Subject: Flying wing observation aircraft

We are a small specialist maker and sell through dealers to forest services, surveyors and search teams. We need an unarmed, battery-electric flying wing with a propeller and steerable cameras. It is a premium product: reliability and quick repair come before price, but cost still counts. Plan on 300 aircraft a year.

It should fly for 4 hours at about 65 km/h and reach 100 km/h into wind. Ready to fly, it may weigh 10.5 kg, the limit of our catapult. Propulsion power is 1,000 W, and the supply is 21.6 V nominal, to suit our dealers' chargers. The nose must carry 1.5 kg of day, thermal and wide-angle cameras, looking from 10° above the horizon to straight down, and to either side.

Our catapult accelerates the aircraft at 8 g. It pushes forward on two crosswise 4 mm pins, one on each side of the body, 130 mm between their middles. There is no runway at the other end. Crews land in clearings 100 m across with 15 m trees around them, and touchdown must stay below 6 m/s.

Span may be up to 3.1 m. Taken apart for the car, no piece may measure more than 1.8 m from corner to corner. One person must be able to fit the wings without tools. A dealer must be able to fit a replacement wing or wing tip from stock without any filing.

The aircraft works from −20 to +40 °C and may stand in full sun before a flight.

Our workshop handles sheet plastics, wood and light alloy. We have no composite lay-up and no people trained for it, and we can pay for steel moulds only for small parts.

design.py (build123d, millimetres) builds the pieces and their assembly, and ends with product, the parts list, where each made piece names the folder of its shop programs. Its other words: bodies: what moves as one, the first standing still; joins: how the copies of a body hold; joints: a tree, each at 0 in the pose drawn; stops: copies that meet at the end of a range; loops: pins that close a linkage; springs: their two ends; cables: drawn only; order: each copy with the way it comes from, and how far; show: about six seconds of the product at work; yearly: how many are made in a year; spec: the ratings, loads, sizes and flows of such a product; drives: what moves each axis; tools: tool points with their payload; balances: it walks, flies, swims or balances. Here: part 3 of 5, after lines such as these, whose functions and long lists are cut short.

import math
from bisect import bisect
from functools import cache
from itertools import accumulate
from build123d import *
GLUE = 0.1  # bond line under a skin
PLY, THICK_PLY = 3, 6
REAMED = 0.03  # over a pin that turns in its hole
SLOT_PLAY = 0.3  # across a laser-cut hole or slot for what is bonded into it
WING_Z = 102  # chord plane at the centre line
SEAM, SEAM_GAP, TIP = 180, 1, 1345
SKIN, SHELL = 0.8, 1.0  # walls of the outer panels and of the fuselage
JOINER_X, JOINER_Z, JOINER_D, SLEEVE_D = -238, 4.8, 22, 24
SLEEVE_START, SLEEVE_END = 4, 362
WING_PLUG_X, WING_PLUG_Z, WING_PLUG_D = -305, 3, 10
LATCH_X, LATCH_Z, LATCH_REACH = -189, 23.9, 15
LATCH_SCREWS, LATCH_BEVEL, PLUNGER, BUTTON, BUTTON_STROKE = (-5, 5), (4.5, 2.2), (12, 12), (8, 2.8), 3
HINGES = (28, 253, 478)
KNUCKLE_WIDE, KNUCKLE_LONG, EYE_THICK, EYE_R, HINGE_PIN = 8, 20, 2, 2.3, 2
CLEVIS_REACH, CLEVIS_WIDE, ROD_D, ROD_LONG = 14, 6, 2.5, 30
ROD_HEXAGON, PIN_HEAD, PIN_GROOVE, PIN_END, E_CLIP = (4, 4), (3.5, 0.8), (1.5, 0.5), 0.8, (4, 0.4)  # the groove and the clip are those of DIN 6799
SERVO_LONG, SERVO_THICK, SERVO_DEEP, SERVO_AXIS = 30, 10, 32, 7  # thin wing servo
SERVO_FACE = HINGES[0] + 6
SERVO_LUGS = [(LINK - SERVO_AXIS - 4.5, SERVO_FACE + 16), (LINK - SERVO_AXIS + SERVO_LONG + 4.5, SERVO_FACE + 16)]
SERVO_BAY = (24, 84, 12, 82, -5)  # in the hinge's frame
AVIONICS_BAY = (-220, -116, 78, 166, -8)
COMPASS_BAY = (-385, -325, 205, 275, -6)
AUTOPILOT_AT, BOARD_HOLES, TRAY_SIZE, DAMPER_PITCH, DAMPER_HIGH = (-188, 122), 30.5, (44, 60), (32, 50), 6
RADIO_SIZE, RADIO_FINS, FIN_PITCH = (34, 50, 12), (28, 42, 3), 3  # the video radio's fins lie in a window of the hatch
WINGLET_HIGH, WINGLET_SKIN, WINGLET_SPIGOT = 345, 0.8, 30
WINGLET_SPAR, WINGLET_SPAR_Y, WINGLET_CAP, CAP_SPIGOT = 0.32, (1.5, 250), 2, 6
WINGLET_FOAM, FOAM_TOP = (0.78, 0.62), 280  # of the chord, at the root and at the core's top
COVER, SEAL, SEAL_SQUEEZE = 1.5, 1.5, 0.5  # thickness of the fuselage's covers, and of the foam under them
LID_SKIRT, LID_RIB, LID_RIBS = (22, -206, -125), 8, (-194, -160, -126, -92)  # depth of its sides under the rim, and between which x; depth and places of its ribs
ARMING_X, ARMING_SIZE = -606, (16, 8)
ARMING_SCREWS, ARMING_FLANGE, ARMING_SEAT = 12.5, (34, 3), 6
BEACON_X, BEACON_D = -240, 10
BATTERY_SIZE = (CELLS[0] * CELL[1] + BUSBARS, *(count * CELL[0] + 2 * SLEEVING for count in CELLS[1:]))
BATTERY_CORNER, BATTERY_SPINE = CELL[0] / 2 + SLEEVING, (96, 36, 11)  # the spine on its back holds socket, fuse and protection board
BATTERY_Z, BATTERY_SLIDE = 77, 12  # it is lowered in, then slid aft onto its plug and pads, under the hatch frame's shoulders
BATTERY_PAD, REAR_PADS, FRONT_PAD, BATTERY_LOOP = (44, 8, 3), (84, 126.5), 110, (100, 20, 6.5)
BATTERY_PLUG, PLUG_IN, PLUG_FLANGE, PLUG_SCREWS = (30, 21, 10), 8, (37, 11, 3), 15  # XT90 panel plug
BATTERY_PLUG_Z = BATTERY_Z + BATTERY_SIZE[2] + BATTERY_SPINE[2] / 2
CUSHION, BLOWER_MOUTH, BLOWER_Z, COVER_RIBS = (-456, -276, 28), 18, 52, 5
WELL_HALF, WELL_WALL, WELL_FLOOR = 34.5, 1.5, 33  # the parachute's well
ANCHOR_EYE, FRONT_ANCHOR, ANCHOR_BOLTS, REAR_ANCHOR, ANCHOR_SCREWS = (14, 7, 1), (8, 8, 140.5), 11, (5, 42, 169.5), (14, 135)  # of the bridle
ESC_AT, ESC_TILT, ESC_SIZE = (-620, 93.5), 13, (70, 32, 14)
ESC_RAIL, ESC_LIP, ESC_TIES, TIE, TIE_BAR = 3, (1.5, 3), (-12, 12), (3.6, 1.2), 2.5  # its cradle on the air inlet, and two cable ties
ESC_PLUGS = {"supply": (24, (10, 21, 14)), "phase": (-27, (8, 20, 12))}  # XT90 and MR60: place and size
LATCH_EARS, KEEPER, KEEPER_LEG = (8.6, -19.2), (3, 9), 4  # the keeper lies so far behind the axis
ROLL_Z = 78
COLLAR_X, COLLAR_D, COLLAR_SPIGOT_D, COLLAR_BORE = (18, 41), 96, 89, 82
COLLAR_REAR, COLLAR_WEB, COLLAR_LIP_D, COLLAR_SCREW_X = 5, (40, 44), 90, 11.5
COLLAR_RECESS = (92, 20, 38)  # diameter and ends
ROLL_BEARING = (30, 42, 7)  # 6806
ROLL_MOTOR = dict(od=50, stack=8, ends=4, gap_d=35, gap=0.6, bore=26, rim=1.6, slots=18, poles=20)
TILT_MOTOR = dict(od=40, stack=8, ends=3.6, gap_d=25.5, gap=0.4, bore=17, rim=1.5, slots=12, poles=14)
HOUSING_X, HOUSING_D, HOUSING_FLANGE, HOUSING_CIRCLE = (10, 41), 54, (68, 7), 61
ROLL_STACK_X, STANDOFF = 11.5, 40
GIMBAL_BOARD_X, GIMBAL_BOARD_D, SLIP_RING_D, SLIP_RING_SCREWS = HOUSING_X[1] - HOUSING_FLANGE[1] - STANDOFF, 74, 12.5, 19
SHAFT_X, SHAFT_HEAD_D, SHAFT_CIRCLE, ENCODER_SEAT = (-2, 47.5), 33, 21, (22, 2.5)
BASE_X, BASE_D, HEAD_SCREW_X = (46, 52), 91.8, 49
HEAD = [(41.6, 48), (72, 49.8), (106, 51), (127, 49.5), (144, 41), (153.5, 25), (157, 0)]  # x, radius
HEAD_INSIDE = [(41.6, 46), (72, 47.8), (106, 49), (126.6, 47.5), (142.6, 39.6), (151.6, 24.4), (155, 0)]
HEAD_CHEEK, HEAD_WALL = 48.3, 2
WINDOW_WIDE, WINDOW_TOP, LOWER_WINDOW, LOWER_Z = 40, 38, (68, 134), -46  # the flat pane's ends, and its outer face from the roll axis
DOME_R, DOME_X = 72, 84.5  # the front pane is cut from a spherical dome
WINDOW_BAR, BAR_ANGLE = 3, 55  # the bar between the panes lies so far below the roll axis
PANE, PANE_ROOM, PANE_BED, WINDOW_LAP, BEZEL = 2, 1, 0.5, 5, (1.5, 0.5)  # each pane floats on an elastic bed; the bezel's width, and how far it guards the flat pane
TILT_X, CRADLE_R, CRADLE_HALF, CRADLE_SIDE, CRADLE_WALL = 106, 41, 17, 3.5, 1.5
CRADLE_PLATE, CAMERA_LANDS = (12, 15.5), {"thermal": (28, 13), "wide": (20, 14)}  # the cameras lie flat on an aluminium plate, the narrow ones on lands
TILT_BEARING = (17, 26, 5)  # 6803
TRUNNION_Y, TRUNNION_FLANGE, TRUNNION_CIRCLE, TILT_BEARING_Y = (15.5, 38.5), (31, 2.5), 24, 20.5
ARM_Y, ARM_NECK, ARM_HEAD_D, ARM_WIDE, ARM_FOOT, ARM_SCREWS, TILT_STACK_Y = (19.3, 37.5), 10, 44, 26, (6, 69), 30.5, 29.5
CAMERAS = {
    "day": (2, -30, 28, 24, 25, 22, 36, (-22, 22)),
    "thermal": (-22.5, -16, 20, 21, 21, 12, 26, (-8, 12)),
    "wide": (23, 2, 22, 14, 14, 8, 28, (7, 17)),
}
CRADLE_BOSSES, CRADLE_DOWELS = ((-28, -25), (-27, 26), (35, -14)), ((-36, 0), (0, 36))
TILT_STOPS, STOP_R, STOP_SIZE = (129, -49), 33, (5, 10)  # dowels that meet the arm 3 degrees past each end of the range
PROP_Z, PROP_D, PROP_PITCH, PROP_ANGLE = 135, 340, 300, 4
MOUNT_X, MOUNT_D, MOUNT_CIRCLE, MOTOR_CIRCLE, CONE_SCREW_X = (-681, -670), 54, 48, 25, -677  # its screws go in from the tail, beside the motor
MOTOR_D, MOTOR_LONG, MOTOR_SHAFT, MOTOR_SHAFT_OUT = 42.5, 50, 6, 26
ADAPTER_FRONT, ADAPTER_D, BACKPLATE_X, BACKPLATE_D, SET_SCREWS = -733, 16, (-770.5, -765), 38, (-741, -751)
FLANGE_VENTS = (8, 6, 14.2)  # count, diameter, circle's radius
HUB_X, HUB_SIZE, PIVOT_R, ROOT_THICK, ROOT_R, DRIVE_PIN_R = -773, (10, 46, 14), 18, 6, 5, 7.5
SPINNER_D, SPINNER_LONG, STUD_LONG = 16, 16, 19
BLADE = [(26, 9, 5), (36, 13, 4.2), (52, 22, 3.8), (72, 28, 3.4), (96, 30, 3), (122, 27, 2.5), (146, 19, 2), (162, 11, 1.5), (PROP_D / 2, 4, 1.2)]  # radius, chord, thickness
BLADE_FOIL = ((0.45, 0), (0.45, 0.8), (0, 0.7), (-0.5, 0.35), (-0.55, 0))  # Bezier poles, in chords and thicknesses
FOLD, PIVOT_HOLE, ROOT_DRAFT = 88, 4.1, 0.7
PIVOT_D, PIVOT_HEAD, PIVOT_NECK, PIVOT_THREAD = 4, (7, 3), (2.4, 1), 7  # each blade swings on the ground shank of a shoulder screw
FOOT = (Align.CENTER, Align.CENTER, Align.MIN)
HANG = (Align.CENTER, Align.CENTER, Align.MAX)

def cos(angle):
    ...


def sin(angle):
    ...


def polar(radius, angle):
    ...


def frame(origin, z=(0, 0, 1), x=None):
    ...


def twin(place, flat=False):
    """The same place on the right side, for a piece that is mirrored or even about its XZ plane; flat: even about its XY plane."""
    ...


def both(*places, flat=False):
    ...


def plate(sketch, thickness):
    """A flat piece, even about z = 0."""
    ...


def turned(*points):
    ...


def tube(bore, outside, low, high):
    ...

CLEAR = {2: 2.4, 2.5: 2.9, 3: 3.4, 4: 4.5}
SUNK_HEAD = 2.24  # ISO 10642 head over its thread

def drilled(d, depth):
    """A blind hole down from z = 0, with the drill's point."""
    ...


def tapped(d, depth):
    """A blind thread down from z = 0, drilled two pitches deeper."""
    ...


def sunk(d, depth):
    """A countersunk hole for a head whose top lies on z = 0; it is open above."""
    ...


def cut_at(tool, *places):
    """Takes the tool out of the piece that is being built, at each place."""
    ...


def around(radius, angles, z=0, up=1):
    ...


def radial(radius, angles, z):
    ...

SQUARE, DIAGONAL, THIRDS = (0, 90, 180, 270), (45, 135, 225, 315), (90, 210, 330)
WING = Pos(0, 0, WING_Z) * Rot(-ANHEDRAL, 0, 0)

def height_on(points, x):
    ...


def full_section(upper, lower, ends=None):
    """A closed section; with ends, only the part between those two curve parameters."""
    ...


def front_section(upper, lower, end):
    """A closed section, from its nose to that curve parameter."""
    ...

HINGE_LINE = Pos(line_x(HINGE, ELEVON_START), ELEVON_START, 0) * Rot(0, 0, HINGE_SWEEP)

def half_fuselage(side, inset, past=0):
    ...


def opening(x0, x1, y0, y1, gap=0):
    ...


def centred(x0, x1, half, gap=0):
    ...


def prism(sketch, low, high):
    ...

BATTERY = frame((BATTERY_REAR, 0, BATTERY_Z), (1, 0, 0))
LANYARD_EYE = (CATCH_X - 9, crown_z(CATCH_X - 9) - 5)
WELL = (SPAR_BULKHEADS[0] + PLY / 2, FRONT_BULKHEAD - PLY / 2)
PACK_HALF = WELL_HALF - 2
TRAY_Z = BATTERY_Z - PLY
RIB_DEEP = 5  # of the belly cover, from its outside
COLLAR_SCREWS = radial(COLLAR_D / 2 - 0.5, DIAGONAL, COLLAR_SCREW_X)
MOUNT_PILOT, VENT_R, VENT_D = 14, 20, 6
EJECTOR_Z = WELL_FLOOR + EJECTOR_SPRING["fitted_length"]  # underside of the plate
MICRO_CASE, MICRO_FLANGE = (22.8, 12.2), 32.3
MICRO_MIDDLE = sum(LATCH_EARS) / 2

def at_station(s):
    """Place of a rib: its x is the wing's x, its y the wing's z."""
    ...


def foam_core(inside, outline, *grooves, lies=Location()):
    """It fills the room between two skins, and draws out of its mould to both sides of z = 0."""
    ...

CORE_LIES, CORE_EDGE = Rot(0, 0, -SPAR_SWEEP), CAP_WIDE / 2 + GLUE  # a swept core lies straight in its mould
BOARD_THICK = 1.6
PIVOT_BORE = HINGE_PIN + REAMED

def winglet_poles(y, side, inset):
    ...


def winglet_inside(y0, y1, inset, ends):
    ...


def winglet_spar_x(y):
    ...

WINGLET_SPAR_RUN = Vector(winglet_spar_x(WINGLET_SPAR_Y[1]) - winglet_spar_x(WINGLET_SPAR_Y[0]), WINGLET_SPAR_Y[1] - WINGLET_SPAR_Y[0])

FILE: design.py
def make_winglet_cap():
    with BuildPart() as cap:
        add(Solid.make_loft([full_section(*(winglet_poles(y, side, 0) for side in (1, -1))) for y in (WINGLET_HIGH, WINGLET_HIGH + WINGLET_CAP)], ruled=True))
        add(winglet_inside(WINGLET_HIGH - CAP_SPIGOT, WINGLET_HIGH, WINGLET_SKIN + GLUE, (0.2, 0.8)))
    return cap.part


def make_winglet_spar():
    root, top = (height_on(winglet_poles(y, 1, WINGLET_SKIN + GLUE), winglet_spar_x(y) - 2) for y in WINGLET_SPAR_Y)
    with BuildSketch() as sketch:
        Polygon((0, -root), (WINGLET_SPAR_RUN.length, -top), (WINGLET_SPAR_RUN.length, top), (0, root), align=None)
    return plate(sketch, PLY)


def make_winglet_core():  # carries both skins, and backs their seam along the leading edge
    y0, y1 = WINGLET_SPIGOT + 0.5, FOAM_TOP
    edge = lambda y, part: (winglet_poles(y, 1, 0)[0][0] - part * (winglet_poles(y, 1, 0)[0][0] - winglet_poles(y, 1, 0)[-1][0]), y)
    inside = Solid.make_loft([front_section(*(winglet_poles(y, side, WINGLET_SKIN + GLUE) for side in (1, -1)), 0.85) for y in (0, WINGLET_HIGH)], ruled=True)
    with BuildSketch() as outline:
        Polygon(edge(y0, -0.05), edge(y1, -0.05), edge(y1, WINGLET_FOAM[1]), edge(y0, WINGLET_FOAM[0]), align=None)
        with Locations(Pos(winglet_spar_x(WINGLET_SPAR_Y[1]), WINGLET_SPAR_Y[1]) * Rot(0, 0, math.degrees(math.atan2(WINGLET_SPAR_RUN.Y, WINGLET_SPAR_RUN.X))) * Pos(0.5, 0)):
            Rectangle(WINGLET_SPAR_RUN.length, PLY + SLOT_PLAY, align=(Align.MAX, Align.CENTER), mode=Mode.SUBTRACT)
    return foam_core(inside, outline.sketch)


# ---------------------------------------------------------------- camera head; z of these pieces is the aircraft's x

HOUSING_SCREWS = around(HOUSING_CIRCLE / 2, SQUARE, COLLAR_WEB[1])
STANDOFFS = around(HOUSING_CIRCLE / 2, DIAGONAL, HOUSING_X[1] - HOUSING_FLANGE[1], -1)
BEARING_LIP = 39.5
COLLAR_OUTSIDE = [(COLLAR_SPIGOT_D / 2, COLLAR_REAR, 0.6), (COLLAR_SPIGOT_D / 2, COLLAR_X[0]), (COLLAR_D / 2, COLLAR_X[0], 0.3), (COLLAR_D / 2, COLLAR_X[1], 0.3), (COLLAR_LIP_D / 2, COLLAR_X[1]), (COLLAR_LIP_D / 2, COLLAR_WEB[1], 0.5)]
COLLAR_INSIDE = [(BEARING_LIP / 2, COLLAR_WEB[1]), (BEARING_LIP / 2, HOUSING_X[1]), (HOUSING_FLANGE[0] / 2 + 0.05, HOUSING_X[1]), (HOUSING_FLANGE[0] / 2 + 0.05, COLLAR_WEB[0], 0.3), (COLLAR_BORE / 2, COLLAR_WEB[0]), (COLLAR_BORE / 2, COLLAR_REAR, 0.5)]


def make_collar():
    with BuildPart() as collar:
        add(turned(*COLLAR_OUTSIDE, *COLLAR_INSIDE))
        add(tube(0, *COLLAR_RECESS), mode=Mode.SUBTRACT)
        cut_at(sunk(3, 5), *HOUSING_SCREWS)
        cut_at(tube(0, 3, -8, 0), *COLLAR_SCREWS)  # M3
    return collar.part


ROLL_BEARINGS = [HOUSING_X[1] - ROLL_BEARING[2] * k for k in (1, 2)]
ROLL_STACK_END = ROLL_STACK_X + ROLL_MOTOR["stack"]
HOUSING_OUTSIDE = [(HOUSING_D / 2, HOUSING_X[0], 0.3), (HOUSING_D / 2, HOUSING_X[1] - HOUSING_FLANGE[1]), (HOUSING_FLANGE[0] / 2, HOUSING_X[1] - HOUSING_FLANGE[1], 0.3), (HOUSING_FLANGE[0] / 2, HOUSING_X[1], 0.5)]
HOUSING_FRONT = [(ROLL_BEARING[1] / 2 + 0.01, HOUSING_X[1], 0.4), (ROLL_BEARING[1] / 2 + 0.01, ROLL_BEARINGS[1]), (BEARING_LIP / 2, ROLL_BEARINGS[1])]
HOUSING_REAR = [(BEARING_LIP / 2, ROLL_STACK_END + 5), (24, ROLL_STACK_END + 5), (24, ROLL_STACK_END), (ROLL_MOTOR["od"] / 2 + 0.025, ROLL_STACK_END), (ROLL_MOTOR["od"] / 2 + 0.025, HOUSING_X[0], 0.5)]


def make_roll_housing():
    with BuildPart() as housing:
        add(turned(*HOUSING_OUTSIDE, *HOUSING_FRONT, *HOUSING_REAR))
        with Locations((0, 0, HOUSING_X[1])):
            with PolarLocations(HOUSING_CIRCLE / 2, 8):
                Cylinder(1.5, HOUSING_FLANGE[1], align=HANG, mode=Mode.SUBTRACT)  # M3
    return housing.part


ROLL_CLIP, TILT_CLIP = (28.6, 1.5, 2.8), (16.2, 1, 2.3)  # groove diameter to DIN 471, thickness, width of the ring
ROLL_ROTOR_END = ROLL_STACK_END + 2
ROLL_SEAT, TILT_SEAT = ROLL_BEARING[0] + 0.01, TILT_BEARING[0] + 0.01  # k5
SHAFT_OUTSIDE = [
    (ENCODER_SEAT[0] / 2 - 0.015, SHAFT_X[0], 0.4), (ENCODER_SEAT[0] / 2 - 0.015, ENCODER_SEAT[1]), (ROLL_MOTOR["bore"] / 2 - 0.015, ENCODER_SEAT[1], 0.5), (ROLL_MOTOR["bore"] / 2 - 0.015, ROLL_ROTOR_END),
    (ROLL_SEAT / 2, ROLL_ROTOR_END, 0.5), (ROLL_SEAT / 2, HOUSING_X[1]), (SHAFT_HEAD_D / 2, HOUSING_X[1]), (SHAFT_HEAD_D / 2, SHAFT_X[1], 0.4),
]
STUB_D, SLIP_RING_ROOM = 6, (14, 21)
BASE_SCREWS = around(SHAFT_CIRCLE / 2, DIAGONAL, BASE_X[1])


def make_roll_shaft():  # hollow, for the slip ring
    with BuildPart() as shaft:
        add(turned(*SHAFT_OUTSIDE, (STUB_D / 2, SHAFT_X[1]), (STUB_D / 2, SHAFT_X[0])))
        add(tube(ROLL_CLIP[0], 40, ROLL_BEARINGS[1] - ROLL_CLIP[1] - 0.1, ROLL_BEARINGS[1]), mode=Mode.SUBTRACT)
        cut_at(drilled(*SLIP_RING_ROOM), frame((0, 0, SHAFT_X[0]), (0, 0, -1)))
        cut_at(tapped(3, 7), *around(SHAFT_CIRCLE / 2, DIAGONAL, SHAFT_X[1]))
    return shaft.part


ARM_FOOT_Y = ARM_Y[0] + ARM_NECK / 2
ARM_THREADS = [Pos(y, z, BASE_X[1]) for y in (ARM_FOOT_Y, -ARM_FOOT_Y) for z in (-ARM_SCREWS, ARM_SCREWS)]
HEAD_SCREWS = radial(47.9, DIAGONAL, HEAD_SCREW_X)
ARM_DOWEL, CABLE_HOLE = 3, 10
BASE_WINDOW = (20, 30)  # diameter and place of the two holes that lighten it
BASE_PROFILE = [(BASE_D / 2, BASE_X[0], 0.3), (BASE_D / 2, BASE_X[1], 0.6), (CABLE_HOLE / 2, BASE_X[1], 0.3), (CABLE_HOLE / 2, SHAFT_X[1]), (SHAFT_HEAD_D / 2 + 0.025, SHAFT_X[1]), (SHAFT_HEAD_D / 2 + 0.025, BASE_X[0], 0.3)]


def make_yoke_base():
    with BuildPart() as base:
        add(turned(*BASE_PROFILE))
        cut_at(sunk(3, 7), *BASE_SCREWS)
        cut_at(tube(0, 3, -8, 0), *ARM_THREADS)  # M3
        cut_at(tapped(2.5, 5), *radial(BASE_D / 2, DIAGONAL, HEAD_SCREW_X))
        with Locations((ARM_FOOT_Y, 0, BASE_X[1]), (-ARM_FOOT_Y, 0, BASE_X[1])):
            Hole(ARM_DOWEL / 2 + 0.025)
        with Locations((0, BASE_WINDOW[1], BASE_X[1]), (0, -BASE_WINDOW[1], BASE_X[1])):
            Hole(BASE_WINDOW[0] / 2)
    return base.part


def on_tilt(y, side=1):
    """Place on the tilt axis whose z points out to that side, and whose x is the aircraft's."""
    return frame((TILT_X, side * y, ROLL_Z), (0, side, 0))


ARM_LONG = TILT_X - BASE_X[1]
TILT_BEARING_END = TILT_BEARING_Y + TILT_BEARING[2]
ARM_BORES = [(TILT_MOTOR["od"] + 0.05, TILT_STACK_Y), (38, TILT_BEARING_END), (TILT_BEARING[1] + 0.02, TILT_BEARING_Y), (23.5, ARM_Y[0])]  # diameter, floor
ENCODER_BORES = [*ARM_BORES[:2], (ARM_BORES[2][0], ARM_Y[0])]
ARM_BLEND, FOOT_BLEND, ARM_WINDOW = 8, 6.5, (-42, CABLE_HOLE)


def arm_outline():
    with BuildSketch() as outline:
        Circle(ARM_HEAD_D / 2)
        Rectangle(ARM_LONG, ARM_WIDE, align=(Align.MAX, Align.CENTER))
        with Locations((-ARM_LONG, 0)):
            Rectangle(*ARM_FOOT, align=(Align.MIN, Align.CENTER))
        fillet([v for v in outline.vertices() if -ARM_HEAD_D / 2 < v.X < 0], ARM_BLEND)
        fillet([v for v in outline.vertices() if abs(v.Y) < ARM_SCREWS and v.X < ARM_FOOT[0] + 1 - ARM_LONG], FOOT_BLEND)
    return outline.sketch

def arm_foot_holes():
    return [frame((-ARM_LONG, y, ARM_FOOT_Y), (-1, 0, 0)) for y in (-ARM_SCREWS, 0, ARM_SCREWS)]


def arm(bores):
    """Its foot is screwed on from the front, so that both arms come off with the cradle between them."""
    first, dowel, second = arm_foot_holes()
    with BuildPart() as part:
        add(prism(arm_outline(), ARM_Y[0], ARM_Y[0] + ARM_NECK))
        add(tube(0, ARM_HEAD_D, ARM_Y[0] + 1, ARM_Y[1]))
        for d, floor in bores:
            add(tube(0, d, floor, ARM_Y[1]), mode=Mode.SUBTRACT)
        with Locations((ARM_WINDOW[0], 0, ARM_Y[1])):
            Hole(ARM_WINDOW[1] / 2)
        cut_at(tube(0, CLEAR[3], -ARM_FOOT[0], 0), first, second)
        cut_at(drilled(ARM_DOWEL - 0.02, 5), dowel)
    return part.part


def make_yoke_arm():  # holds the tilt motor and the locating bearing
    return arm(ARM_BORES)


def make_encoder_arm():  # its bearing floats in a plain bore
    return arm(ENCODER_BORES)


TRUNNION_BORE, TRUNNION_PILOT = 9, 12
CRADLE_INNER = CRADLE_HALF - CRADLE_SIDE
TRUNNION_SHOULDER = TRUNNION_Y[0] + TRUNNION_FLANGE[1]
TRUNNION_OUTSIDE = [(TRUNNION_FLANGE[0] / 2, TRUNNION_Y[0], 0.3), (TRUNNION_FLANGE[0] / 2, TRUNNION_SHOULDER), (9.75, TRUNNION_SHOULDER), (9.75, TILT_BEARING_Y), (TILT_SEAT / 2, TILT_BEARING_Y), (TILT_SEAT / 2, TILT_BEARING_END + 0.5), (TILT_BEARING[0] / 2 - 0.015, TILT_BEARING_END + 0.6), (TILT_BEARING[0] / 2 - 0.015, TRUNNION_Y[1], 0.5)]
TRUNNION_INSIDE = [(TRUNNION_BORE / 2, TRUNNION_Y[1]), (TRUNNION_BORE / 2, CRADLE_INNER), (TRUNNION_PILOT / 2 - 0.01, CRADLE_INNER, 0.3), (TRUNNION_PILOT / 2 - 0.01, TRUNNION_Y[0])]
PLATE_SCREWS, TRUNNION_SCREWS = (around(TRUNNION_CIRCLE / 2, THIRDS, y, -1) for y in (CRADLE_PLATE[0], CRADLE_INNER))


def make_trunnion():
    with BuildPart() as trunnion:
        add(turned(*TRUNNION_OUTSIDE, *TRUNNION_INSIDE))
        add(tube(TILT_CLIP[0], 19, TILT_BEARING_END, TILT_BEARING_END + TILT_CLIP[1] + 0.1), mode=Mode.SUBTRACT)
        cut_at(tube(0, 2.5, 0, 6), *around(TRUNNION_CIRCLE / 2, THIRDS, TRUNNION_Y[0] - 1))  # M2.5
    return trunnion.part


CRADLE = Pos(TILT_X, 0, ROLL_Z)
PLATE_THICK = CRADLE_PLATE[1] - CRADLE_PLATE[0]


def on_plate(*spots):
    """Places on the outer face of the cradle's plate, from their x and z."""
    return [frame((x, CRADLE_PLATE[1], z), (0, 1, 0)) for x, z in spots]


CAMERA_SCREWS = on_plate(*[(x, camera[0]) for camera in CAMERAS.values() for x in camera[7]])
COVER_SCREWS, COVER_DOWELS, STOP_HOLES = on_plate(*CRADLE_BOSSES), on_plate(*CRADLE_DOWELS), on_plate(*[polar(STOP_R, angle) for angle in TILT_STOPS])
COVER_DOWEL, COVER_BOSS = (2, 6), 5
PLATE_SIDE, COVER_SIDE = (frame((0, 0, 0), (0, side, 0)) for side in (1, -1))


def camera_land(kind):
    """Its outline, on the face of that camera."""
    z, _, _, wide, _, _, _, screws = CAMERAS[kind]
    with BuildSketch(Plane(frame((sum(screws) / 2, wide / 2, z), (0, 1, 0)))) as land:
        RectangleRounded(*CAMERA_LANDS[kind], 1)
    return land.sketch


def make_camera_cradle():  # spreads the cameras' 5.5 W, and leads it through the trunnion and the yoke to the collar; all faces that meet are pasted
    with BuildPart() as cradle:
        add(PLATE_SIDE * tube(TRUNNION_PILOT, 2 * CRADLE_R, *CRADLE_PLATE))
        for kind in CAMERA_LANDS:
            extrude(camera_land(kind), amount=CRADLE_PLATE[0] - CAMERAS[kind][3] / 2)
        cut_at(sunk(2.5, 5), *[PLATE_SIDE * place for place in PLATE_SCREWS])
        cut_at(sunk(2, 11), *CAMERA_SCREWS, *COVER_SCREWS)
        cut_at(tube(0, COVER_DOWEL[0] - 0.02, -PLATE_THICK, 0), *COVER_DOWELS)
        cut_at(tube(0, STOP_SIZE[0] - 0.02, -PLATE_THICK, 0), *STOP_HOLES)
    return cradle.part


def make_cradle_cover():  # a cup over the cameras, which carries the second trunnion
    with BuildPart() as cover:
        add(PLATE_SIDE * tube(0, 2 * CRADLE_R, -CRADLE_HALF, CRADLE_PLATE[0]))
        with BuildPart(mode=Mode.SUBTRACT):
            add(PLATE_SIDE * tube(0, 2 * (CRADLE_R - CRADLE_WALL), -CRADLE_INNER, CRADLE_HALF))
            for places, radius in ((COVER_SCREWS, 3), (COVER_DOWELS, 4.5)):
                with Locations(*places):
                    Cylinder(radius, PLATE_THICK + COVER_BOSS, align=HANG, mode=Mode.SUBTRACT)
        for z, _, front, _, _, lens, _, _ in CAMERAS.values():
            cut_at(tube(0, lens + 2, front, 50), frame((0, 0, z), (1, 0, 0)))
        z, _, front, _, _, lens, _, _ = CAMERAS["day"]
        with Locations((front, 0, z)):
            Box(20, 20, lens + 2, align=(Align.MIN, Align.MIN, Align.CENTER), mode=Mode.SUBTRACT)  # the day lens's hole is open to the rim
        add([COVER_SIDE * tube(0, TRUNNION_FLANGE[0] + 0.2, TRUNNION_Y[0], 20), COVER_SIDE * tube(0, TRUNNION_PILOT, CRADLE_INNER - 2, 20)], mode=Mode.SUBTRACT)
        cut_at(sunk(2.5, 5), *[COVER_SIDE * place for place in TRUNNION_SCREWS])
        cut_at(tube(0, 3, -PLATE_THICK - COVER_BOSS, 0), *COVER_SCREWS)
        cut_at(tube(0, COVER_DOWEL[0] + REAMED, -PLATE_THICK - COVER_BOSS, 0), *COVER_DOWELS)
    return cover.part


@cache
def head_body(depth):
    """The head's solid at that share of its wall, about the x axis."""
    points = [(a[0] + (b[0] - a[0]) * depth, a[1] + (b[1] - a[1]) * depth) for a, b in zip(HEAD, HEAD_INSIDE)]
    with BuildPart() as body:
        with BuildSketch(Plane.XZ):
            with BuildLine():
                Spline(*points, tangents=((1, 0.06), (0, -1)))
                Polyline(points[-1], (points[0][0], 0), points[0])
            make_face()
        revolve(axis=Axis.X)
        Box(400, 2 * (HEAD_CHEEK - HEAD_WALL * depth), 200, mode=Mode.INTERSECT)
    return body.part


def dome(depth):
    with BuildPart() as ball:
        with Locations((DOME_X, 0, 0)):
            Sphere(DOME_R - depth, rotation=(90, 0, 180))
    return ball.part


def front_window(shrink):
    """The front pane's outline, drawn along the roll axis. It ends at the bar, which points at the tilt axis, so that it hides least."""
    half = WINDOW_WIDE / 2 - shrink
    with BuildPart() as part:
        with BuildSketch(Plane.YZ.offset(TILT_X + 14)):
            with Locations((0, WINDOW_TOP - WINDOW_WIDE / 2)):
                Circle(half)
                Rectangle(2 * half, 70, align=(Align.CENTER, Align.MAX))
        extrude(amount=50)
        split(bisect_by=Plane(Pos(TILT_X, 0, 0) * Rot(0, BAR_ANGLE, 0)).offset(WINDOW_BAR / 2 + (0 if shrink else PANE_ROOM)))
    return part.part


def lower_window(shrink, low, high):
    """The flat pane's outline between two heights over its outer face. It has no lap at the bar."""
    rear, front = LOWER_WINDOW
    return prism(opening(rear + shrink, front + (PANE_ROOM if shrink else 0), shrink - WINDOW_WIDE / 2, WINDOW_WIDE / 2 - shrink), LOWER_Z + low, LOWER_Z + high)


SEAT, SEAT_BACK, CHIN_Z = PANE + PANE_BED, PANE + PANE_BED + BEZEL[0], LOWER_Z - BEZEL[1]


def make_head_shell():
    rim, ramp = PANE_ROOM + BEZEL[0], LOWER_WINDOW[0] - 14
    with BuildPart() as chin:  # frames the flat pane
        extrude(Pos(0, 0, CHIN_Z) * centred(LOWER_WINDOW[0] - rim, 170, WINDOW_WIDE / 2 + rim), amount=26, dir=(0, 0, 1), taper=-20)
        add(dome(0), mode=Mode.INTERSECT)
    with BuildPart() as lining:  # behind both panes
        add(front_window(-rim))
        add(dome(SEAT_BACK), mode=Mode.SUBTRACT)
        add(prism(centred(ramp, 170, WINDOW_WIDE / 2 + rim), CHIN_Z - 4, LOWER_Z + SEAT_BACK))
        add(head_body(0.5), mode=Mode.INTERSECT)
    with BuildPart() as head:
        add([head_body(0), chin.part])
        add(head_body(1), mode=Mode.SUBTRACT)
        add([lining.part, frame((0, 0, 0), (1, 0, 0)) * tube(BASE_D + 0.2, 95.4, HEAD[0][0] + 2.9, BASE_X[1] + 2)])  # and a seat on the yoke
        with BuildSketch(Plane.XZ):
            Polygon((ramp, CHIN_Z - 4), (LOWER_WINDOW[0] - rim, CHIN_Z), (170, CHIN_Z), (170, -60), (ramp, -60), align=None)
        extrude(amount=40, both=True, mode=Mode.SUBTRACT)
        with BuildPart(mode=Mode.SUBTRACT):
            add(front_window(-PANE_ROOM))
            add(dome(SEAT), mode=Mode.SUBTRACT)
        add([front_window(WINDOW_LAP), lower_window(-PANE_ROOM, -2, SEAT), lower_window(WINDOW_LAP, 0, SEAT_BACK + 1)], mode=Mode.SUBTRACT)
        cut_at(sunk(2.5, 4), *[frame((0, 0, 0), (1, 0, 0)) * place for place in HEAD_SCREWS])
    return head.part


def dome_patch(shrink, outer, inner):
    with BuildPart() as part:
        add(front_window(shrink))
        add(dome(outer), mode=Mode.INTERSECT)
        add(dome(inner), mode=Mode.SUBTRACT)
    return part.part


def make_front_window():
    return dome_patch(0, 0, PANE)


def make_lower_window():
    return lower_window(0, 0, PANE)


def make_front_bed():  # under the pane's lap and round its edge
    with BuildPart() as bed:
        add(dome_patch(-PANE_ROOM, PANE / 4, SEAT))
        add([dome_patch(0, 0, PANE), dome_patch(WINDOW_LAP, PANE, SEAT_BACK)], mode=Mode.SUBTRACT)
    return bed.part


def make_lower_bed():
    with BuildPart() as bed:
        add(lower_window(-PANE_ROOM, 0, SEAT))
        add([make_lower_window(), lower_window(WINDOW_LAP, PANE, SEAT_BACK)], mode=Mode.SUBTRACT)
    return bed.part


GIMBAL_BOARD = frame((GIMBAL_BOARD_X, 0, ROLL_Z), (-1, 0, 0))


def make_gimbal_board():
    with BuildPart() as board:
        with BuildSketch():
            Circle(GIMBAL_BOARD_D / 2)
            Circle(SLIP_RING_D / 2 + 0.25, mode=Mode.SUBTRACT)
            with PolarLocations(HOUSING_CIRCLE / 2, 4, 45):
                Circle(1.6, mode=Mode.SUBTRACT)
            with PolarLocations(SLIP_RING_SCREWS / 2, 2):
                Circle(1.1, mode=Mode.SUBTRACT)
        extrude(amount=BOARD_THICK)
    return board.part


# ---------------------------------------------------------------- propeller drive; z of the round pieces is the aircraft's x

MOTOR_SCREWS = around(MOTOR_CIRCLE / 2, SQUARE, MOUNT_X[1])
MOUNT_PROFILE = [(5, MOUNT_X[0]), (MOUNT_D / 2, MOUNT_X[0], 0.6), (MOUNT_D / 2, MOUNT_X[1], 0.3), (MOUNT_PILOT / 2, MOUNT_X[1]), (MOUNT_PILOT / 2, MOUNT_X[1] + 3, 0.5), (5, MOUNT_X[1] + 3)]
MOUNT_VENTS = around(VENT_R, (90, 270), MOUNT_X[1])


def make_motor_mount():
    with BuildPart() as mount:
        add(turned(*MOUNT_PROFILE))
        cut_at(sunk(3, 12), *MOTOR_SCREWS)
        cut_at(tube(0, CLEAR[2.5], -12, 0), *around(MOUNT_CIRCLE / 2, DIAGONAL, MOUNT_X[1]))
        cut_at(tube(0, VENT_D, -12, 0), *MOUNT_VENTS)
        cut_at(tapped(2.5, 5), *radial(MOUNT_D / 2, (0, 180), CONE_SCREW_X))
    return mount.part


STUD_D, RELIEF, DRIVE_PIN = 8, (6.2, 2), 2.5
HUB_REAR = HUB_X - HUB_SIZE[0]
STUD_END = HUB_X - STUD_LONG
MOTOR_END = MOUNT_X[0] - MOTOR_LONG
ADAPTER_BORE = MOTOR_SHAFT_OUT - (MOTOR_END - ADAPTER_FRONT) + 1
ADAPTER_FORE = [(BACKPLATE_D / 2, BACKPLATE_X[1], 0.5), (ADAPTER_D / 2, BACKPLATE_X[1]), (ADAPTER_D / 2, ADAPTER_FRONT, 0.5)]
ADAPTER_AFT = [(STUD_D / 2, STUD_END, 0.8), (STUD_D / 2, HUB_X), (10.5, HUB_X), (10.5, BACKPLATE_X[0]), (BACKPLATE_D / 2, BACKPLATE_X[0], 1)]
FLAT = MOTOR_SHAFT / 2 - 0.5
ADAPTER_VENTS = around(FLANGE_VENTS[2], [360 * (k + 0.5) / FLANGE_VENTS[0] for k in range(FLANGE_VENTS[0])], BACKPLATE_X[1])


def make_propeller_adapter():
    with BuildPart() as adapter:
        add(turned((0, STUD_END), *ADAPTER_AFT, *ADAPTER_FORE, (0, ADAPTER_FRONT)))
        add(tube(RELIEF[0], 9, HUB_REAR + 1, HUB_REAR + 1 + RELIEF[1]), mode=Mode.SUBTRACT)
        cut_at(drilled(MOTOR_SHAFT, ADAPTER_BORE + 1), Pos(0, 0, ADAPTER_FRONT))
        cut_at(tube(0, 4, -ADAPTER_D / 2, 1), *(radial(ADAPTER_D / 2, (270,), x)[0] for x in SET_SCREWS))  # M4
        cut_at(drilled(DRIVE_PIN - 0.02, 6), frame((DRIVE_PIN_R, 0, HUB_X), (0, 0, -1)))
        cut_at(tube(0, FLANGE_VENTS[1], -10, 0), *ADAPTER_VENTS)
    return adapter.part


PIVOT_X = HUB_X - HUB_SIZE[0] / 2
SLOT_FLOOR, RELIEF_D = PIVOT_R - ROOT_R - 0.1, 2.5
HUB_RELIEFS = [(i * (SLOT_FLOOR + 0.8), j * (ROOT_THICK / 2 - 0.7)) for i in (-1, 1) for j in (-1, 1)]  # clear the corners for the blades' heels
GATE_POCKET = (5.5, 0.3)  # in the floor of each fork, for the stub of the blade's gate
GATE_POCKETS = radial(SLOT_FLOOR, (0, 180), HUB_SIZE[0] / 2)


def hub_outline():
    with BuildSketch() as outline:
        RectangleRounded(*HUB_SIZE[1:], 1.5)
        with Locations(*[(way * (SLOT_FLOOR + 10), 0) for way in (-1, 1)]):
            RectangleRounded(20, ROOT_THICK + 0.2, 1.5, mode=Mode.SUBTRACT)
    return outline.sketch


def make_propeller_hub():
    with BuildPart() as hub:
        add(prism(hub_outline(), 0, HUB_SIZE[0]))
        with Locations((0, 0, HUB_SIZE[0])):
            Hole(STUD_D / 2 + 0.05)
            with Locations((DRIVE_PIN_R, 0)):
                Hole(DRIVE_PIN / 2 + 0.05)
            with Locations(*HUB_RELIEFS):
                Hole(RELIEF_D / 2)
        cut_at(tube(0, PIVOT_D, -10, 10), *[frame((way * PIVOT_R, 0, HUB_SIZE[0] / 2), (0, 1, 0)) for way in (-1, 1)])
        cut_at(drilled(*GATE_POCKET), *GATE_POCKETS)
    return hub.part


SPINNER_THREAD, TOMMY_HOLE = 10, (2.5, 12.5)
SPINNER_NOSE = [(SPINNER_D / 2, 0), (SPINNER_D / 2, SPINNER_LONG + 1 - SPINNER_D / 2)]


def make_spinner():  # a domed nut, tightened with a pin
    with BuildPart() as spinner:
        with BuildSketch(Plane.XZ):
            with BuildLine():
                Polyline((0, SPINNER_LONG + 1), (0, 0), *SPINNER_NOSE)
                RadiusArc(SPINNER_NOSE[1], (0, SPINNER_LONG + 1), -SPINNER_D / 2)
            make_face()
        revolve(axis=Axis.Z)
        cut_at(tapped(STUD_D, SPINNER_THREAD), frame((0, 0, 0), (0, 0, -1)))
        cut_at(tube(0, TOMMY_HOLE[0], -10, 10), frame((0, 0, TOMMY_HOLE[1]), (1, 0, 0)))
    return spinner.part


def blade_poles(r, length, thick, side):
    """One face of the blade at radius r; x runs out from the pivot, y round the disc, z ahead."""
    angle = math.degrees(math.atan(PROP_PITCH / (2 * math.pi * r))) * min((r - BLADE[0][0]) / 26, 1)
    return [(r - PIVOT_R, -length * a * cos(angle), length * a * sin(angle) + side * thick * b / cos(angle)) for a, b in BLADE_FOIL]


def blade_foil():
    return Solid.make_loft([Wire([Edge.make_bezier(*blade_poles(*row, side)[::side]) for side in (1, -1)]) for row in BLADE])


TOE = (ROOT_R, (SLOT_FLOOR - PIVOT_R - ROOT_R * cos(FOLD)) / sin(FOLD))


def blade_root():
    with BuildPart() as root:
        with BuildSketch(Plane.XZ):
            Circle(ROOT_R)
            Polygon((-ROOT_R, 0), (-ROOT_R, ROOT_R), (0, ROOT_R), (9, 3), (9, -3), TOE, (0, -ROOT_R), align=None)  # the heel stops it when spread, the toe when folded
        extrude(amount=ROOT_THICK / 2, both=True)
        with BuildPart(mode=Mode.INTERSECT):  # draft from the parting
            with BuildSketch():
                with Locations((-ROOT_R, 0)):
                    Rectangle(20, ROOT_THICK, align=(Align.MIN, Align.CENTER))
            extrude(amount=ROOT_R + 1, both=True, taper=ROOT_DRAFT)
    return root.part


def make_blade():
    with BuildPart() as blade:
        add([blade_root(), blade_foil()])
        cut_at(tube(0, PIVOT_HOLE, -5, 5), frame((0, 0, 0), (0, 1, 0)))
    return blade.part


# ---------------------------------------------------------------- standard parts

CAP_HEAD = {2.5: (4.5, 2.5), 3: (5.5, 3), 4: (7, 4)}  # ISO 4762
PAN_HEAD = {2: (4, 1.6), 2.2: (4.2, 1.8), 2.5: (5, 2.1), 3: (5.6, 2.4)}  # ISO 7045, ISO 7049


def recessed(blank, top, across, deep):
    with BuildPart() as screw:
        add(blank)
        with BuildSketch(Plane.XY.offset(top)):
            RegularPolygon(across / 2, 6, major_radius=False)
        extrude(amount=-deep, mode=Mode.SUBTRACT)
    return screw.part


def make_sunk_screw(d, long):
    head = SUNK_HEAD * d / 2
    return recessed(turned((0, 0), (head, 0), (d / 2, d / 2 - head), (d / 2, -long, d / 10), (0, -long)), 0, 0.64 * d, d / 2)


def make_cap_screw(d, long):
    head, high = CAP_HEAD[d]
    return recessed(turned((0, high), (head / 2, high, 0.3), (head / 2, 0), (d / 2, 0), (d / 2, -long, d / 10), (0, -long)), high, 0.8 * d, d / 2)


def make_pan_screw(d, long):
    head, high = PAN_HEAD[d]
    with BuildPart() as screw:
        add(turned((0, high), (head / 2, high, high / 2), (head / 2, 0), (d / 2, 0), (d / 2, -long, d / 10), (0, -long)))
        with Locations((0, 0, high)):
            with PolarLocations(0, 2, angular_range=180):
                Box(head / 2, d / 5, high, mode=Mode.SUBTRACT)
    return screw.part


def make_shoulder_screw():  # as long in the shank as the hub is wide, so that its nut cannot pinch the blade
    (head, high), (neck, relief), shank, end = PIVOT_HEAD, PIVOT_NECK, PIVOT_D / 2 - 0.01, -HUB_SIZE[2]
    thread = [(neck / 2, end), (neck / 2, end - relief), (1.5, end - relief), (1.5, end - PIVOT_THREAD, 0.3), (0, end - PIVOT_THREAD)]
    return recessed(turned((0, high), (head / 2, high, 0.3), (head / 2, 0), (shank, 0), (shank, end, 0.1), *thread), high, 2, 1.5)


def make_set_screw(d, long):
    return recessed(turned((0, 0), (d / 2, 0), (d / 2, -long, 0.45), (0, -long)), 0, d / 2, d / 2)


def make_lock_nut():  # ISO 10511 M3
    with BuildPart() as nut:
        with BuildSketch():
            RegularPolygon(2.75, 6, major_radius=False)
        extrude(amount=2.6)
        Cylinder(2.7, 4, align=FOOT)
        Hole(1.5)
    return nut.part


def make_jam_nut():  # ISO 4032 M2.5
    with BuildPart() as nut:
        with BuildSketch():
            RegularPolygon(2.5, 6, major_radius=False)
        extrude(amount=2)
        Hole(ROD_D / 2)
    return nut.part


def make_insert(d, long):
    return tube(d, d + 1, -long, 0)


def make_dowel(d, long):
    return turned((0, 0), (d / 2, 0, d / 10), (d / 2, long, d / 10), (0, long))


def make_circlip(groove, thick, wide):
    with BuildPart() as clip:
        with BuildSketch():
            with Locations((-wide / 5, 0)):
                Circle(groove / 2 + wide * 0.8)
            Circle(groove / 2, mode=Mode.SUBTRACT)
            Rectangle(groove, 2, align=(Align.MIN, Align.CENTER), mode=Mode.SUBTRACT)
        extrude(amount=thick)
    return clip.part


def make_spiral_ring(groove, thick, wide):  # its two turns are drawn as one
    with BuildPart() as clip:
        add(tube(groove, groove + 2 * wide, 0, thick))
        Box(groove, 2, 2 * thick, align=(Align.MIN, Align.CENTER, Align.CENTER), mode=Mode.SUBTRACT)
    return clip.part


def make_ring(bore, outside, wide, start=0):
    return turned(*[(d / 2, start + z, 0.25) for d, z in ((bore, 0), (outside, 0), (outside, wide), (bore, wide))])


def make_bearing_ring(size, outer):
    bore, outside, wide = size
    race = (outside - bore) * 0.32
    return make_ring(bore + race + 0.2, outside, wide) if outer else make_ring(bore, bore + race, wide)


def make_standoff():
    with BuildPart() as post:
        with BuildSketch():
            RegularPolygon(2.75, 6, major_radius=False)
        extrude(amount=STANDOFF)
        Cylinder(1.5, 6, align=HANG)
        with Locations((0, 0, STANDOFF)):
            Hole(1.5, 7)
    return post.part


def make_cable_bush(long):
    return turned((3.5, 1, 0.4), (6.5, 1), (6.5, 0), (CABLE_HOLE / 2, 0), (CABLE_HOLE / 2, -long), (3.5, -long))


def make_tee_nut(size, ply):
    d, barrel, flange, thick = size
    with BuildPart() as nut:
        Cylinder(flange / 2, thick, align=FOOT)
        Cylinder(barrel / 2, ply - 0.2, align=HANG)
        Hole(d / 2)
    return nut.part


def make_stator(motor):
    stack, ends = motor["stack"], motor["ends"]
    with BuildPart() as stator:
        add(make_ring(motor["gap_d"], motor["od"], stack))
        add(tube(motor["gap_d"] + 2.6, motor["od"] - 2 * motor["rim"], -ends, stack + ends))
        with Locations((0, 0, stack / 2)):
            with PolarLocations(motor["gap_d"] / 2, motor["slots"]):
                Box(2.4, 1.2, stack, mode=Mode.SUBTRACT)
    return stator.part


def make_rotor(motor):
    outside = motor["gap_d"] - 2 * motor["gap"]
    with BuildPart() as rotor:
        add(make_ring(motor["bore"], outside, motor["stack"] + 4, -2))
        with PolarLocations(outside / 2, motor["poles"]):
            Box(2, 0.5, 40, mode=Mode.SUBTRACT)
    return rotor.part


# ---------------------------------------------------------------- bought units


def make_case(long, wide, high, corner=2):
    with BuildPart() as case:
        with BuildSketch():
            RectangleRounded(long, wide, corner)
        extrude(amount=high)
    return case.part


def make_panel_sleeve():
    return turned((JOINER_D / 2 + 0.05, SEAM + 0.1), (SLEEVE_D / 2, SEAM + 0.1), (SLEEVE_D / 2, SLEEVE_END), (0, SLEEVE_END), (0, SLEEVE_END - 2), (JOINER_D / 2 + 0.05, SLEEVE_END - 2))


def make_centre_sleeve():
    return turned((0, SLEEVE_START), (SLEEVE_D / 2, SLEEVE_START), (SLEEVE_D / 2, SEAM - 0.1), (JOINER_D / 2 + 0.05, SEAM - 0.1), (JOINER_D / 2 + 0.05, SLEEVE_START + 1), (0, SLEEVE_START + 1))


def make_joiner():
    start, end = SLEEVE_START + 1, SLEEVE_END - 2.2
    return turned((JOINER_D / 2 - 2, start), (JOINER_D / 2, start, 0.6), (JOINER_D / 2, end, 0.6), (JOINER_D / 2 - 2, end))


PLUG_LONG = 12


def make_wing_plug():  # keyed, eight poles
    with BuildPart() as plug:
        add(turned((0, -6), (3.4, -6, 0.6), (3.4, 0.1), (WING_PLUG_D / 2, 0.1), (WING_PLUG_D / 2, PLUG_LONG), (0, PLUG_LONG)))
        with Locations((2.6, 0, 0.1)):
            Box(2, 8, 7, align=(Align.MIN, Align.CENTER, Align.MAX), mode=Mode.SUBTRACT)
    return plug.part


def make_plunger():
    r, floor = BUTTON[0] / 2, -2 - BUTTON_STROKE
    return turned((0, -PLUNGER[1]), (PLUNGER[0] / 2, -PLUNGER[1], 0.5), (PLUNGER[0] / 2, 0), (r + 0.1, 0), (r + 0.1, -1), (r + 1.1, -1), (r + 1.1, floor), (0, floor))


def make_button():
    r = BUTTON[0] / 2
    return turned((0, -2), (r + 1, -2), (r + 1, -1), (r, -1), (r, BUTTON[1], 1), (0, BUTTON[1]))


def make_wing_socket():
    return turned((0, -PLUG_LONG), (WING_PLUG_D / 2, -PLUG_LONG), (WING_PLUG_D / 2, -0.1), (3.5, -0.1, 0.4), (3.5, -6.5), (0, -6.5))


SPLINE_D = 4.8


def make_elevon_servo():  # in the hinge's frame, about its own axis
    with BuildPart() as servo:
        with Locations((-SERVO_AXIS, SERVO_FACE - HINGES[0], 0)):
            Box(SERVO_LONG, SERVO_DEEP, SERVO_THICK, align=(Align.MIN, Align.MIN, Align.CENTER))
        with BuildSketch(Plane.XY.offset(-1)):
            with Locations((SERVO_LONG / 2 - SERVO_AXIS, SERVO_LUGS[0][1] - HINGES[0])):
                SlotCenterToCenter(SERVO_LUGS[1][0] - SERVO_LUGS[0][0], 6)
                with GridLocations(SERVO_LUGS[1][0] - SERVO_LUGS[0][0], 1, 2, 1):
                    Circle(1.2, mode=Mode.SUBTRACT)
        extrude(amount=2)
        cut_at(tube(0, SPLINE_D + 0.1, 0, 10), frame((0, 0, 0), (0, 1, 0)))
    return servo.part


def make_servo_arm(reach, shaft, eye):
    """The output shaft with its arm: the arm points along y and lies about z = 0, the shaft reaches to z = shaft."""
    with BuildPart() as arm:
        with BuildSketch():
            Circle(3.6)
            Polygon((-3.6, 0), (3.6, 0), (2.2, reach), (-2.2, reach), align=None)
            with Locations((0, reach)):
                Circle(2.2)
                if eye:
                    Circle(PIVOT_BORE / 2, mode=Mode.SUBTRACT)
        extrude(amount=1, both=True)
        add(tube(0, SPLINE_D, *sorted((0, shaft))))
    return arm.part


def make_clevis():  # z along its pin
    with BuildPart() as clevis:
        with BuildSketch():
            Circle(2.2)
            Rectangle(CLEVIS_REACH, 4.4, align=(Align.MIN, Align.CENTER))
            Circle(PIVOT_BORE / 2, mode=Mode.SUBTRACT)
        extrude(amount=CLEVIS_WIDE / 2, both=True)
        Box(12, 6, 2.3, mode=Mode.SUBTRACT)
        cut_at(tube(0, ROD_D, 5, CLEVIS_REACH + 1), frame((0, 0, 0), (1, 0, 0)))
    return clevis.part


PIN_GRIP = CLEVIS_WIDE + 0.1


def make_clevis_pin():  # slides in by hand; z = 0 under its head
    (head, high), (groove, wide), r = PIN_HEAD, PIN_GROOVE, HINGE_PIN / 2
    end = -PIN_GRIP - wide - PIN_END
    return turned((0, high), (head / 2, high, 0.2), (head / 2, 0), (r, 0), (r, -PIN_GRIP), (groove / 2, -PIN_GRIP), (groove / 2, end + PIN_END), (r, end + PIN_END), (r, end, 0.2), (0, end))


def make_e_clip():
    with BuildPart() as clip:
        add(tube(PIN_GROOVE[0], E_CLIP[0], 0, E_CLIP[1]))
        Box(E_CLIP[0], 0.85 * PIN_GROOVE[0], 1, align=(Align.MIN, Align.CENTER, Align.CENTER), mode=Mode.SUBTRACT)
    return clip.part


def make_pushrod():  # a turn of its hexagon changes its length by 0.9 mm, or the elevon by 3 degrees
    with BuildPart() as rod:
        Cylinder(ROD_D / 2, ROD_LONG)
        with BuildSketch():
            RegularPolygon(ROD_HEXAGON[0] / 2, 6, major_radius=False)
        extrude(amount=ROD_HEXAGON[1] / 2, both=True)
    return rod.part


def make_latch_servo():
    with BuildPart() as servo:
        with Locations((MICRO_MIDDLE, 0, 0)):
            Box(*MICRO_CASE, 15.9, align=HANG)
            Box(*MICRO_CASE, 6.8, align=FOOT)
            Box(MICRO_FLANGE, MICRO_CASE[1], 2.5, align=FOOT)
        Cylinder(MICRO_CASE[1] / 2 - 0.2, 10.8, align=FOOT)
        with Locations(*[(x, 0, 0) for x in LATCH_EARS]):
            Hole(1.15)
        add(tube(0, SPLINE_D + 0.1, 7, 12), mode=Mode.SUBTRACT)
    return servo.part


def battery_section(grow):
    with BuildSketch() as section:
        with Locations((0, BATTERY_SIZE[2] / 2)):
            RectangleRounded(BATTERY_SIZE[1] + 2 * grow, BATTERY_SIZE[2] + 2 * grow, BATTERY_CORNER + grow)
    return section.sketch


PLUG_FRAME = BATTERY * Pos(0, BATTERY_PLUG_Z - BATTERY_Z)
PLUG_NOSE, PLUG_SEAT = (BATTERY_PLUG[1] - 2, BATTERY_PLUG[2] - 2), BATTERY_PAD[2] + THICK_PLY + REAR_ANCHOR[0]


def make_battery():  # z ahead from its rear face, y up from its underside
    long, wide, high = BATTERY_SPINE
    with BuildPart() as battery:
        extrude(battery_section(0), amount=BATTERY_SIZE[0])
        with Locations((0, BATTERY_PLUG_Z - BATTERY_Z, 0)):
            Box(wide, high, long, align=FOOT)
            Box(*PLUG_NOSE, PLUG_IN + 1, align=FOOT, mode=Mode.SUBTRACT)
    return battery.part


def make_battery_loop():  # bonded to the pack by its ends; it lies folded down under the hatch
    long, wide, high = BATTERY_LOOP
    with BuildPart() as loop:
        with BuildSketch(Plane.XZ):
            with BuildLine():
                Polyline((-long / 2, 0.5), (12 - long / 2, 0.5), (26 - long / 2, high - 0.5), (long / 2 - 26, high - 0.5), (long / 2 - 12, 0.5), (long / 2, 0.5))
                offset(amount=0.5, kind=Kind.INTERSECTION)
            make_face()
        extrude(amount=wide / 2, both=True)
    return loop.part


GRIP = 0.04


def make_battery_plug():
    with BuildPart() as plug:
        Box(*BATTERY_PLUG[1:], BATTERY_PLUG[0] - PLUG_IN, align=HANG)
        Box(PLUG_NOSE[0] + GRIP, PLUG_NOSE[1] + GRIP, PLUG_IN, align=FOOT)
        chamfer(plug.edges().group_by(Axis.Z)[-1], 1)
        with Locations((0, 0, -PLUG_SEAT)):
            Box(*PLUG_FLANGE, align=HANG)
            with GridLocations(2 * PLUG_SCREWS, 1, 2, 1):
                Hole(1.5)
    return plug.part


def make_motor_controller():  # with a socket for the supply, and one for the phases
    with BuildPart() as controller:
        add(make_case(*ESC_SIZE))
        for x, (long, wide, _) in ESC_PLUGS.values():
            with Locations((x, 0, ESC_SIZE[2])):
                Box(long - 2, wide - 2, PLUG_IN + 1, align=HANG, mode=Mode.SUBTRACT)
    return controller.part


def make_controller_plug(kind):
    long, wide, high = ESC_PLUGS[kind][1]
    with BuildPart() as plug:
        Box(long - 2 + GRIP, wide - 2 + GRIP, PLUG_IN, align=HANG)
        chamfer(plug.edges().group_by(Axis.Z)[0], 1)
        Box(long, wide, high, align=FOOT)
    return plug.part


def make_cable_tie():  # round the motor controller and the bars of its cradle; z = 0 under the controller
    (wide, thick), high = TIE, ESC_SIZE[2] + TIE_BAR
    with BuildPart() as tie:
        with BuildSketch(Plane.YZ):
            with Locations((0, high / 2 - TIE_BAR)):
                RectangleRounded(ESC_SIZE[1] + 2 * thick, high + 2 * thick, thick)
                Rectangle(ESC_SIZE[1], high, mode=Mode.SUBTRACT)
        extrude(amount=wide / 2, both=True)
        with Locations((0, 0, ESC_SIZE[2])):
            Box(wide + 2.4, 6, 4.5, align=FOOT)
    return tie.part


def make_arming_socket():
    with BuildPart() as socket:
        Box(*ARMING_SIZE, 14, align=HANG)
        with Locations((0, 0, -ARMING_SEAT)):
            Box(ARMING_FLANGE[0], ARMING_SIZE[1], ARMING_FLANGE[1], align=HANG)
            with GridLocations(2 * ARMING_SCREWS, 1, 2, 1):
                Hole(1.25)
        Box(ARMING_SIZE[0] - 2, ARMING_SIZE[1] - 2, 7, align=HANG, mode=Mode.SUBTRACT)
    return socket.part


def make_arming_plug():
    with BuildPart() as plug:
        Box(*ARMING_SIZE, 3.5, align=FOOT)
        fillet(plug.edges().group_by(Axis.Z)[-1], 1.5)
        Box(ARMING_SIZE[0] - 2 + GRIP, ARMING_SIZE[1] - 2 + GRIP, 6, align=HANG)
        with Locations((0, 0, 2.7)):
            Box(28, 5, 0.6, align=(Align.MAX, Align.CENTER, Align.MIN))  # pull tab
    return plug.part


def make_beacon():
    with BuildPart() as beacon:
        add(turned((0, -2), (BEACON_D / 2, -2, 1.5), (BEACON_D / 2, SHELL + 0.2), (7, SHELL + 0.2), (7, 6), (0, 6)))
    return beacon.part


PACK_X, PACK_FLOOR = (WELL[0] + 2.5, WELL[1] - 2.5), EJECTOR_Z + COVER
PACK_STEP = (LANYARD_EYE[0] - 9, LANYARD_EYE[1] - 8)  # room for the lid's eye and the folded lanyard


def make_parachute():  # packed in its bag, which takes the shape of the well and bears on the lid's ribs
    with BuildPart() as pack:
        add(prism(centred(*PACK_X, PACK_HALF), PACK_FLOOR, 180))
        add(half_fuselage(1, LID_RIB, 6) + prism(centred(*WELL, WELL_HALF), PACK_FLOOR, WING_Z + 5), mode=Mode.INTERSECT)
        with Locations((PACK_STEP[0], 0, PACK_STEP[1])):
            Box(40, 2 * WELL_HALF, 40, align=(Align.MIN, Align.CENTER, Align.MIN), mode=Mode.SUBTRACT)
    return pack.part

def make_cushion():  # folded to the room between the rails; its blower draws through the front face
    with BuildPart() as cushion:
        add(prism(centred(*CUSHION), 0, TRAY_Z))
        add(half_fuselage(-1, RIB_DEEP + 1), mode=Mode.INTERSECT)
        cut_at(tube(0, BLOWER_MOUTH, -8, 0), frame((CUSHION[1], 0, BLOWER_Z), (1, 0, 0)))
    return cushion.part


def make_video_radio():
    with BuildPart() as radio:
        add(make_case(*RADIO_SIZE))
        with GridLocations(1, FIN_PITCH, 1, RADIO_FINS[1] // FIN_PITCH):
            Box(RADIO_FINS[0], 1, RADIO_FINS[2], align=HANG)
    return radio.part


AUTOPILOT_SIZE, THREAD_DEEP = (38, 38, 10), 6


def make_autopilot():
    with BuildPart() as autopilot:
        add(make_case(*AUTOPILOT_SIZE, 3))
        with GridLocations(BOARD_HOLES, BOARD_HOLES, 2, 2):
            Hole(1.5, THREAD_DEEP)
    return autopilot.part


SLIP_RING_LONG, SLIP_RING_BACK, SLIP_RING_FLANGE, SLIP_STUB = 22, 3, 2.5, 11


def make_slip_ring():  # z = 0 on the board's front face, so that the board lifts off it
    with BuildPart() as capsule:
        with BuildSketch():
            SlotCenterToCenter(SLIP_RING_SCREWS, 6)
            Circle(SLIP_RING_D / 2 + 1.5)
            with PolarLocations(SLIP_RING_SCREWS / 2, 2):
                Circle(1, mode=Mode.SUBTRACT)
        extrude(amount=-SLIP_RING_FLANGE)
        add(tube(0, SLIP_RING_D, -SLIP_RING_LONG, SLIP_RING_BACK))
        add(tube(0, STUB_D + 0.05, -SLIP_RING_LONG, 4 - SLIP_RING_LONG), mode=Mode.SUBTRACT)
    return capsule.part


def make_slip_ring_rotor():
    return tube(0, STUB_D - 0.05, -SLIP_RING_LONG - SLIP_STUB, 4 - SLIP_RING_LONG)


def make_camera(kind):
    _, rear, front, wide, high, lens, lens_front, screws = CAMERAS[kind]
    with BuildPart() as camera:
        with Locations((rear, 0, 0)):
            Box(front - rear, wide, high, align=(Align.MIN, Align.CENTER, Align.CENTER))
        add(frame((0, 0, 0), (1, 0, 0)) * turned((0, front), (lens / 2, front), (lens / 2, lens_front), (lens / 2 - 1, lens_front), (lens / 2 - 1.5, lens_front - 1), (0, lens_front - 0.3)))
        with Locations(*[frame((x, wide / 2, 0), (0, 1, 0)) for x in screws]):
            Hole(1, THREAD_DEEP)
    return camera.part


MOTOR_BASE, STATOR_D = 7, 35


def make_motor_stator():  # z = 0 on the mount; base, bearing tube and wound stack
    with BuildPart() as stator:
        add(turned((MOTOR_SHAFT / 2 + 0.05, 0), (19, 0, 1), (19, -MOTOR_BASE), (8, -MOTOR_BASE), (8, -10), (STATOR_D / 2, -10), (STATOR_D / 2, -42), (MOTOR_SHAFT / 2 + 0.05, -42)))
        with PolarLocations(MOTOR_CIRCLE / 2, 4):
            Hole(1.5, THREAD_DEEP)
        with Locations((0, 0, -26)):
            with PolarLocations(STATOR_D / 2, 12):
                Box(12, 1.5, 32, mode=Mode.SUBTRACT)
    return stator.part


def make_motor_bell():  # with its magnets and its shaft, which has a flat
    end, bore = -MOTOR_LONG - MOTOR_SHAFT_OUT, STATOR_D / 2 + 0.4
    with BuildPart() as bell:
        add(turned((0, -1), (MOTOR_SHAFT / 2 - 0.01, -1), (MOTOR_SHAFT / 2 - 0.01, -42.1), (6, -42.1), (6, -46), (bore, -46), (bore, -MOTOR_BASE - 1), (MOTOR_D / 2, -MOTOR_BASE - 1), (MOTOR_D / 2, -MOTOR_LONG, 2), (MOTOR_SHAFT / 2 - 0.01, -MOTOR_LONG), (MOTOR_SHAFT / 2 - 0.01, end, 0.4), (0, end)))
        with Locations((0, 0, -MOTOR_LONG + 5)):
            with PolarLocations(12, 6):
                Cylinder(4, 6, align=HANG, mode=Mode.SUBTRACT)  # cooling air
        with Locations((0, -FLAT, end)):
            Box(6, 2, MOTOR_SHAFT_OUT - 4, align=(Align.CENTER, Align.MAX, Align.MIN), mode=Mode.SUBTRACT)
    return bell.part


# ---------------------------------------------------------------- where things stand; the left side's copies come first

FLIP = Rot(180, 0, 0)


def spanwise(x, s, z):
    return WING * frame((x, s, z), (0, 1, 0))


def ribs_at(s):
    return both(at_station(s), flat=True)


def left(*places):
    return [WING * place for place in places]


def right(*places):
    return [twin(WING * place) for place in places]


def on_bays(spots):
    """Round the five covers: left and right servo, autopilot, power, compass."""
    return [*both(*left(*spots(SERVO_BAY, HINGE_LINE))), *both(*left(*spots(AVIONICS_BAY))), *right(*spots(COMPASS_BAY))]


LATCH_SEAT = WING * Pos(LATCH_X, SEAM, LATCH_Z)
BUTTON_BLOCKS, BUTTONS = [LATCH_SEAT * Rot(0, 0, 180), twin(LATCH_SEAT)], both(LATCH_SEAT * Pos(0, -LATCH_REACH))
LATCHES = [LATCH_SEAT, twin(LATCH_SEAT) * Rot(0, 0, 180)]
LATCH_INSERTS = both(*[LATCH_SEAT * Pos(x, LATCH_REACH) for x in LATCH_SCREWS])
CORES = WING * CORE_LIES.inverse()
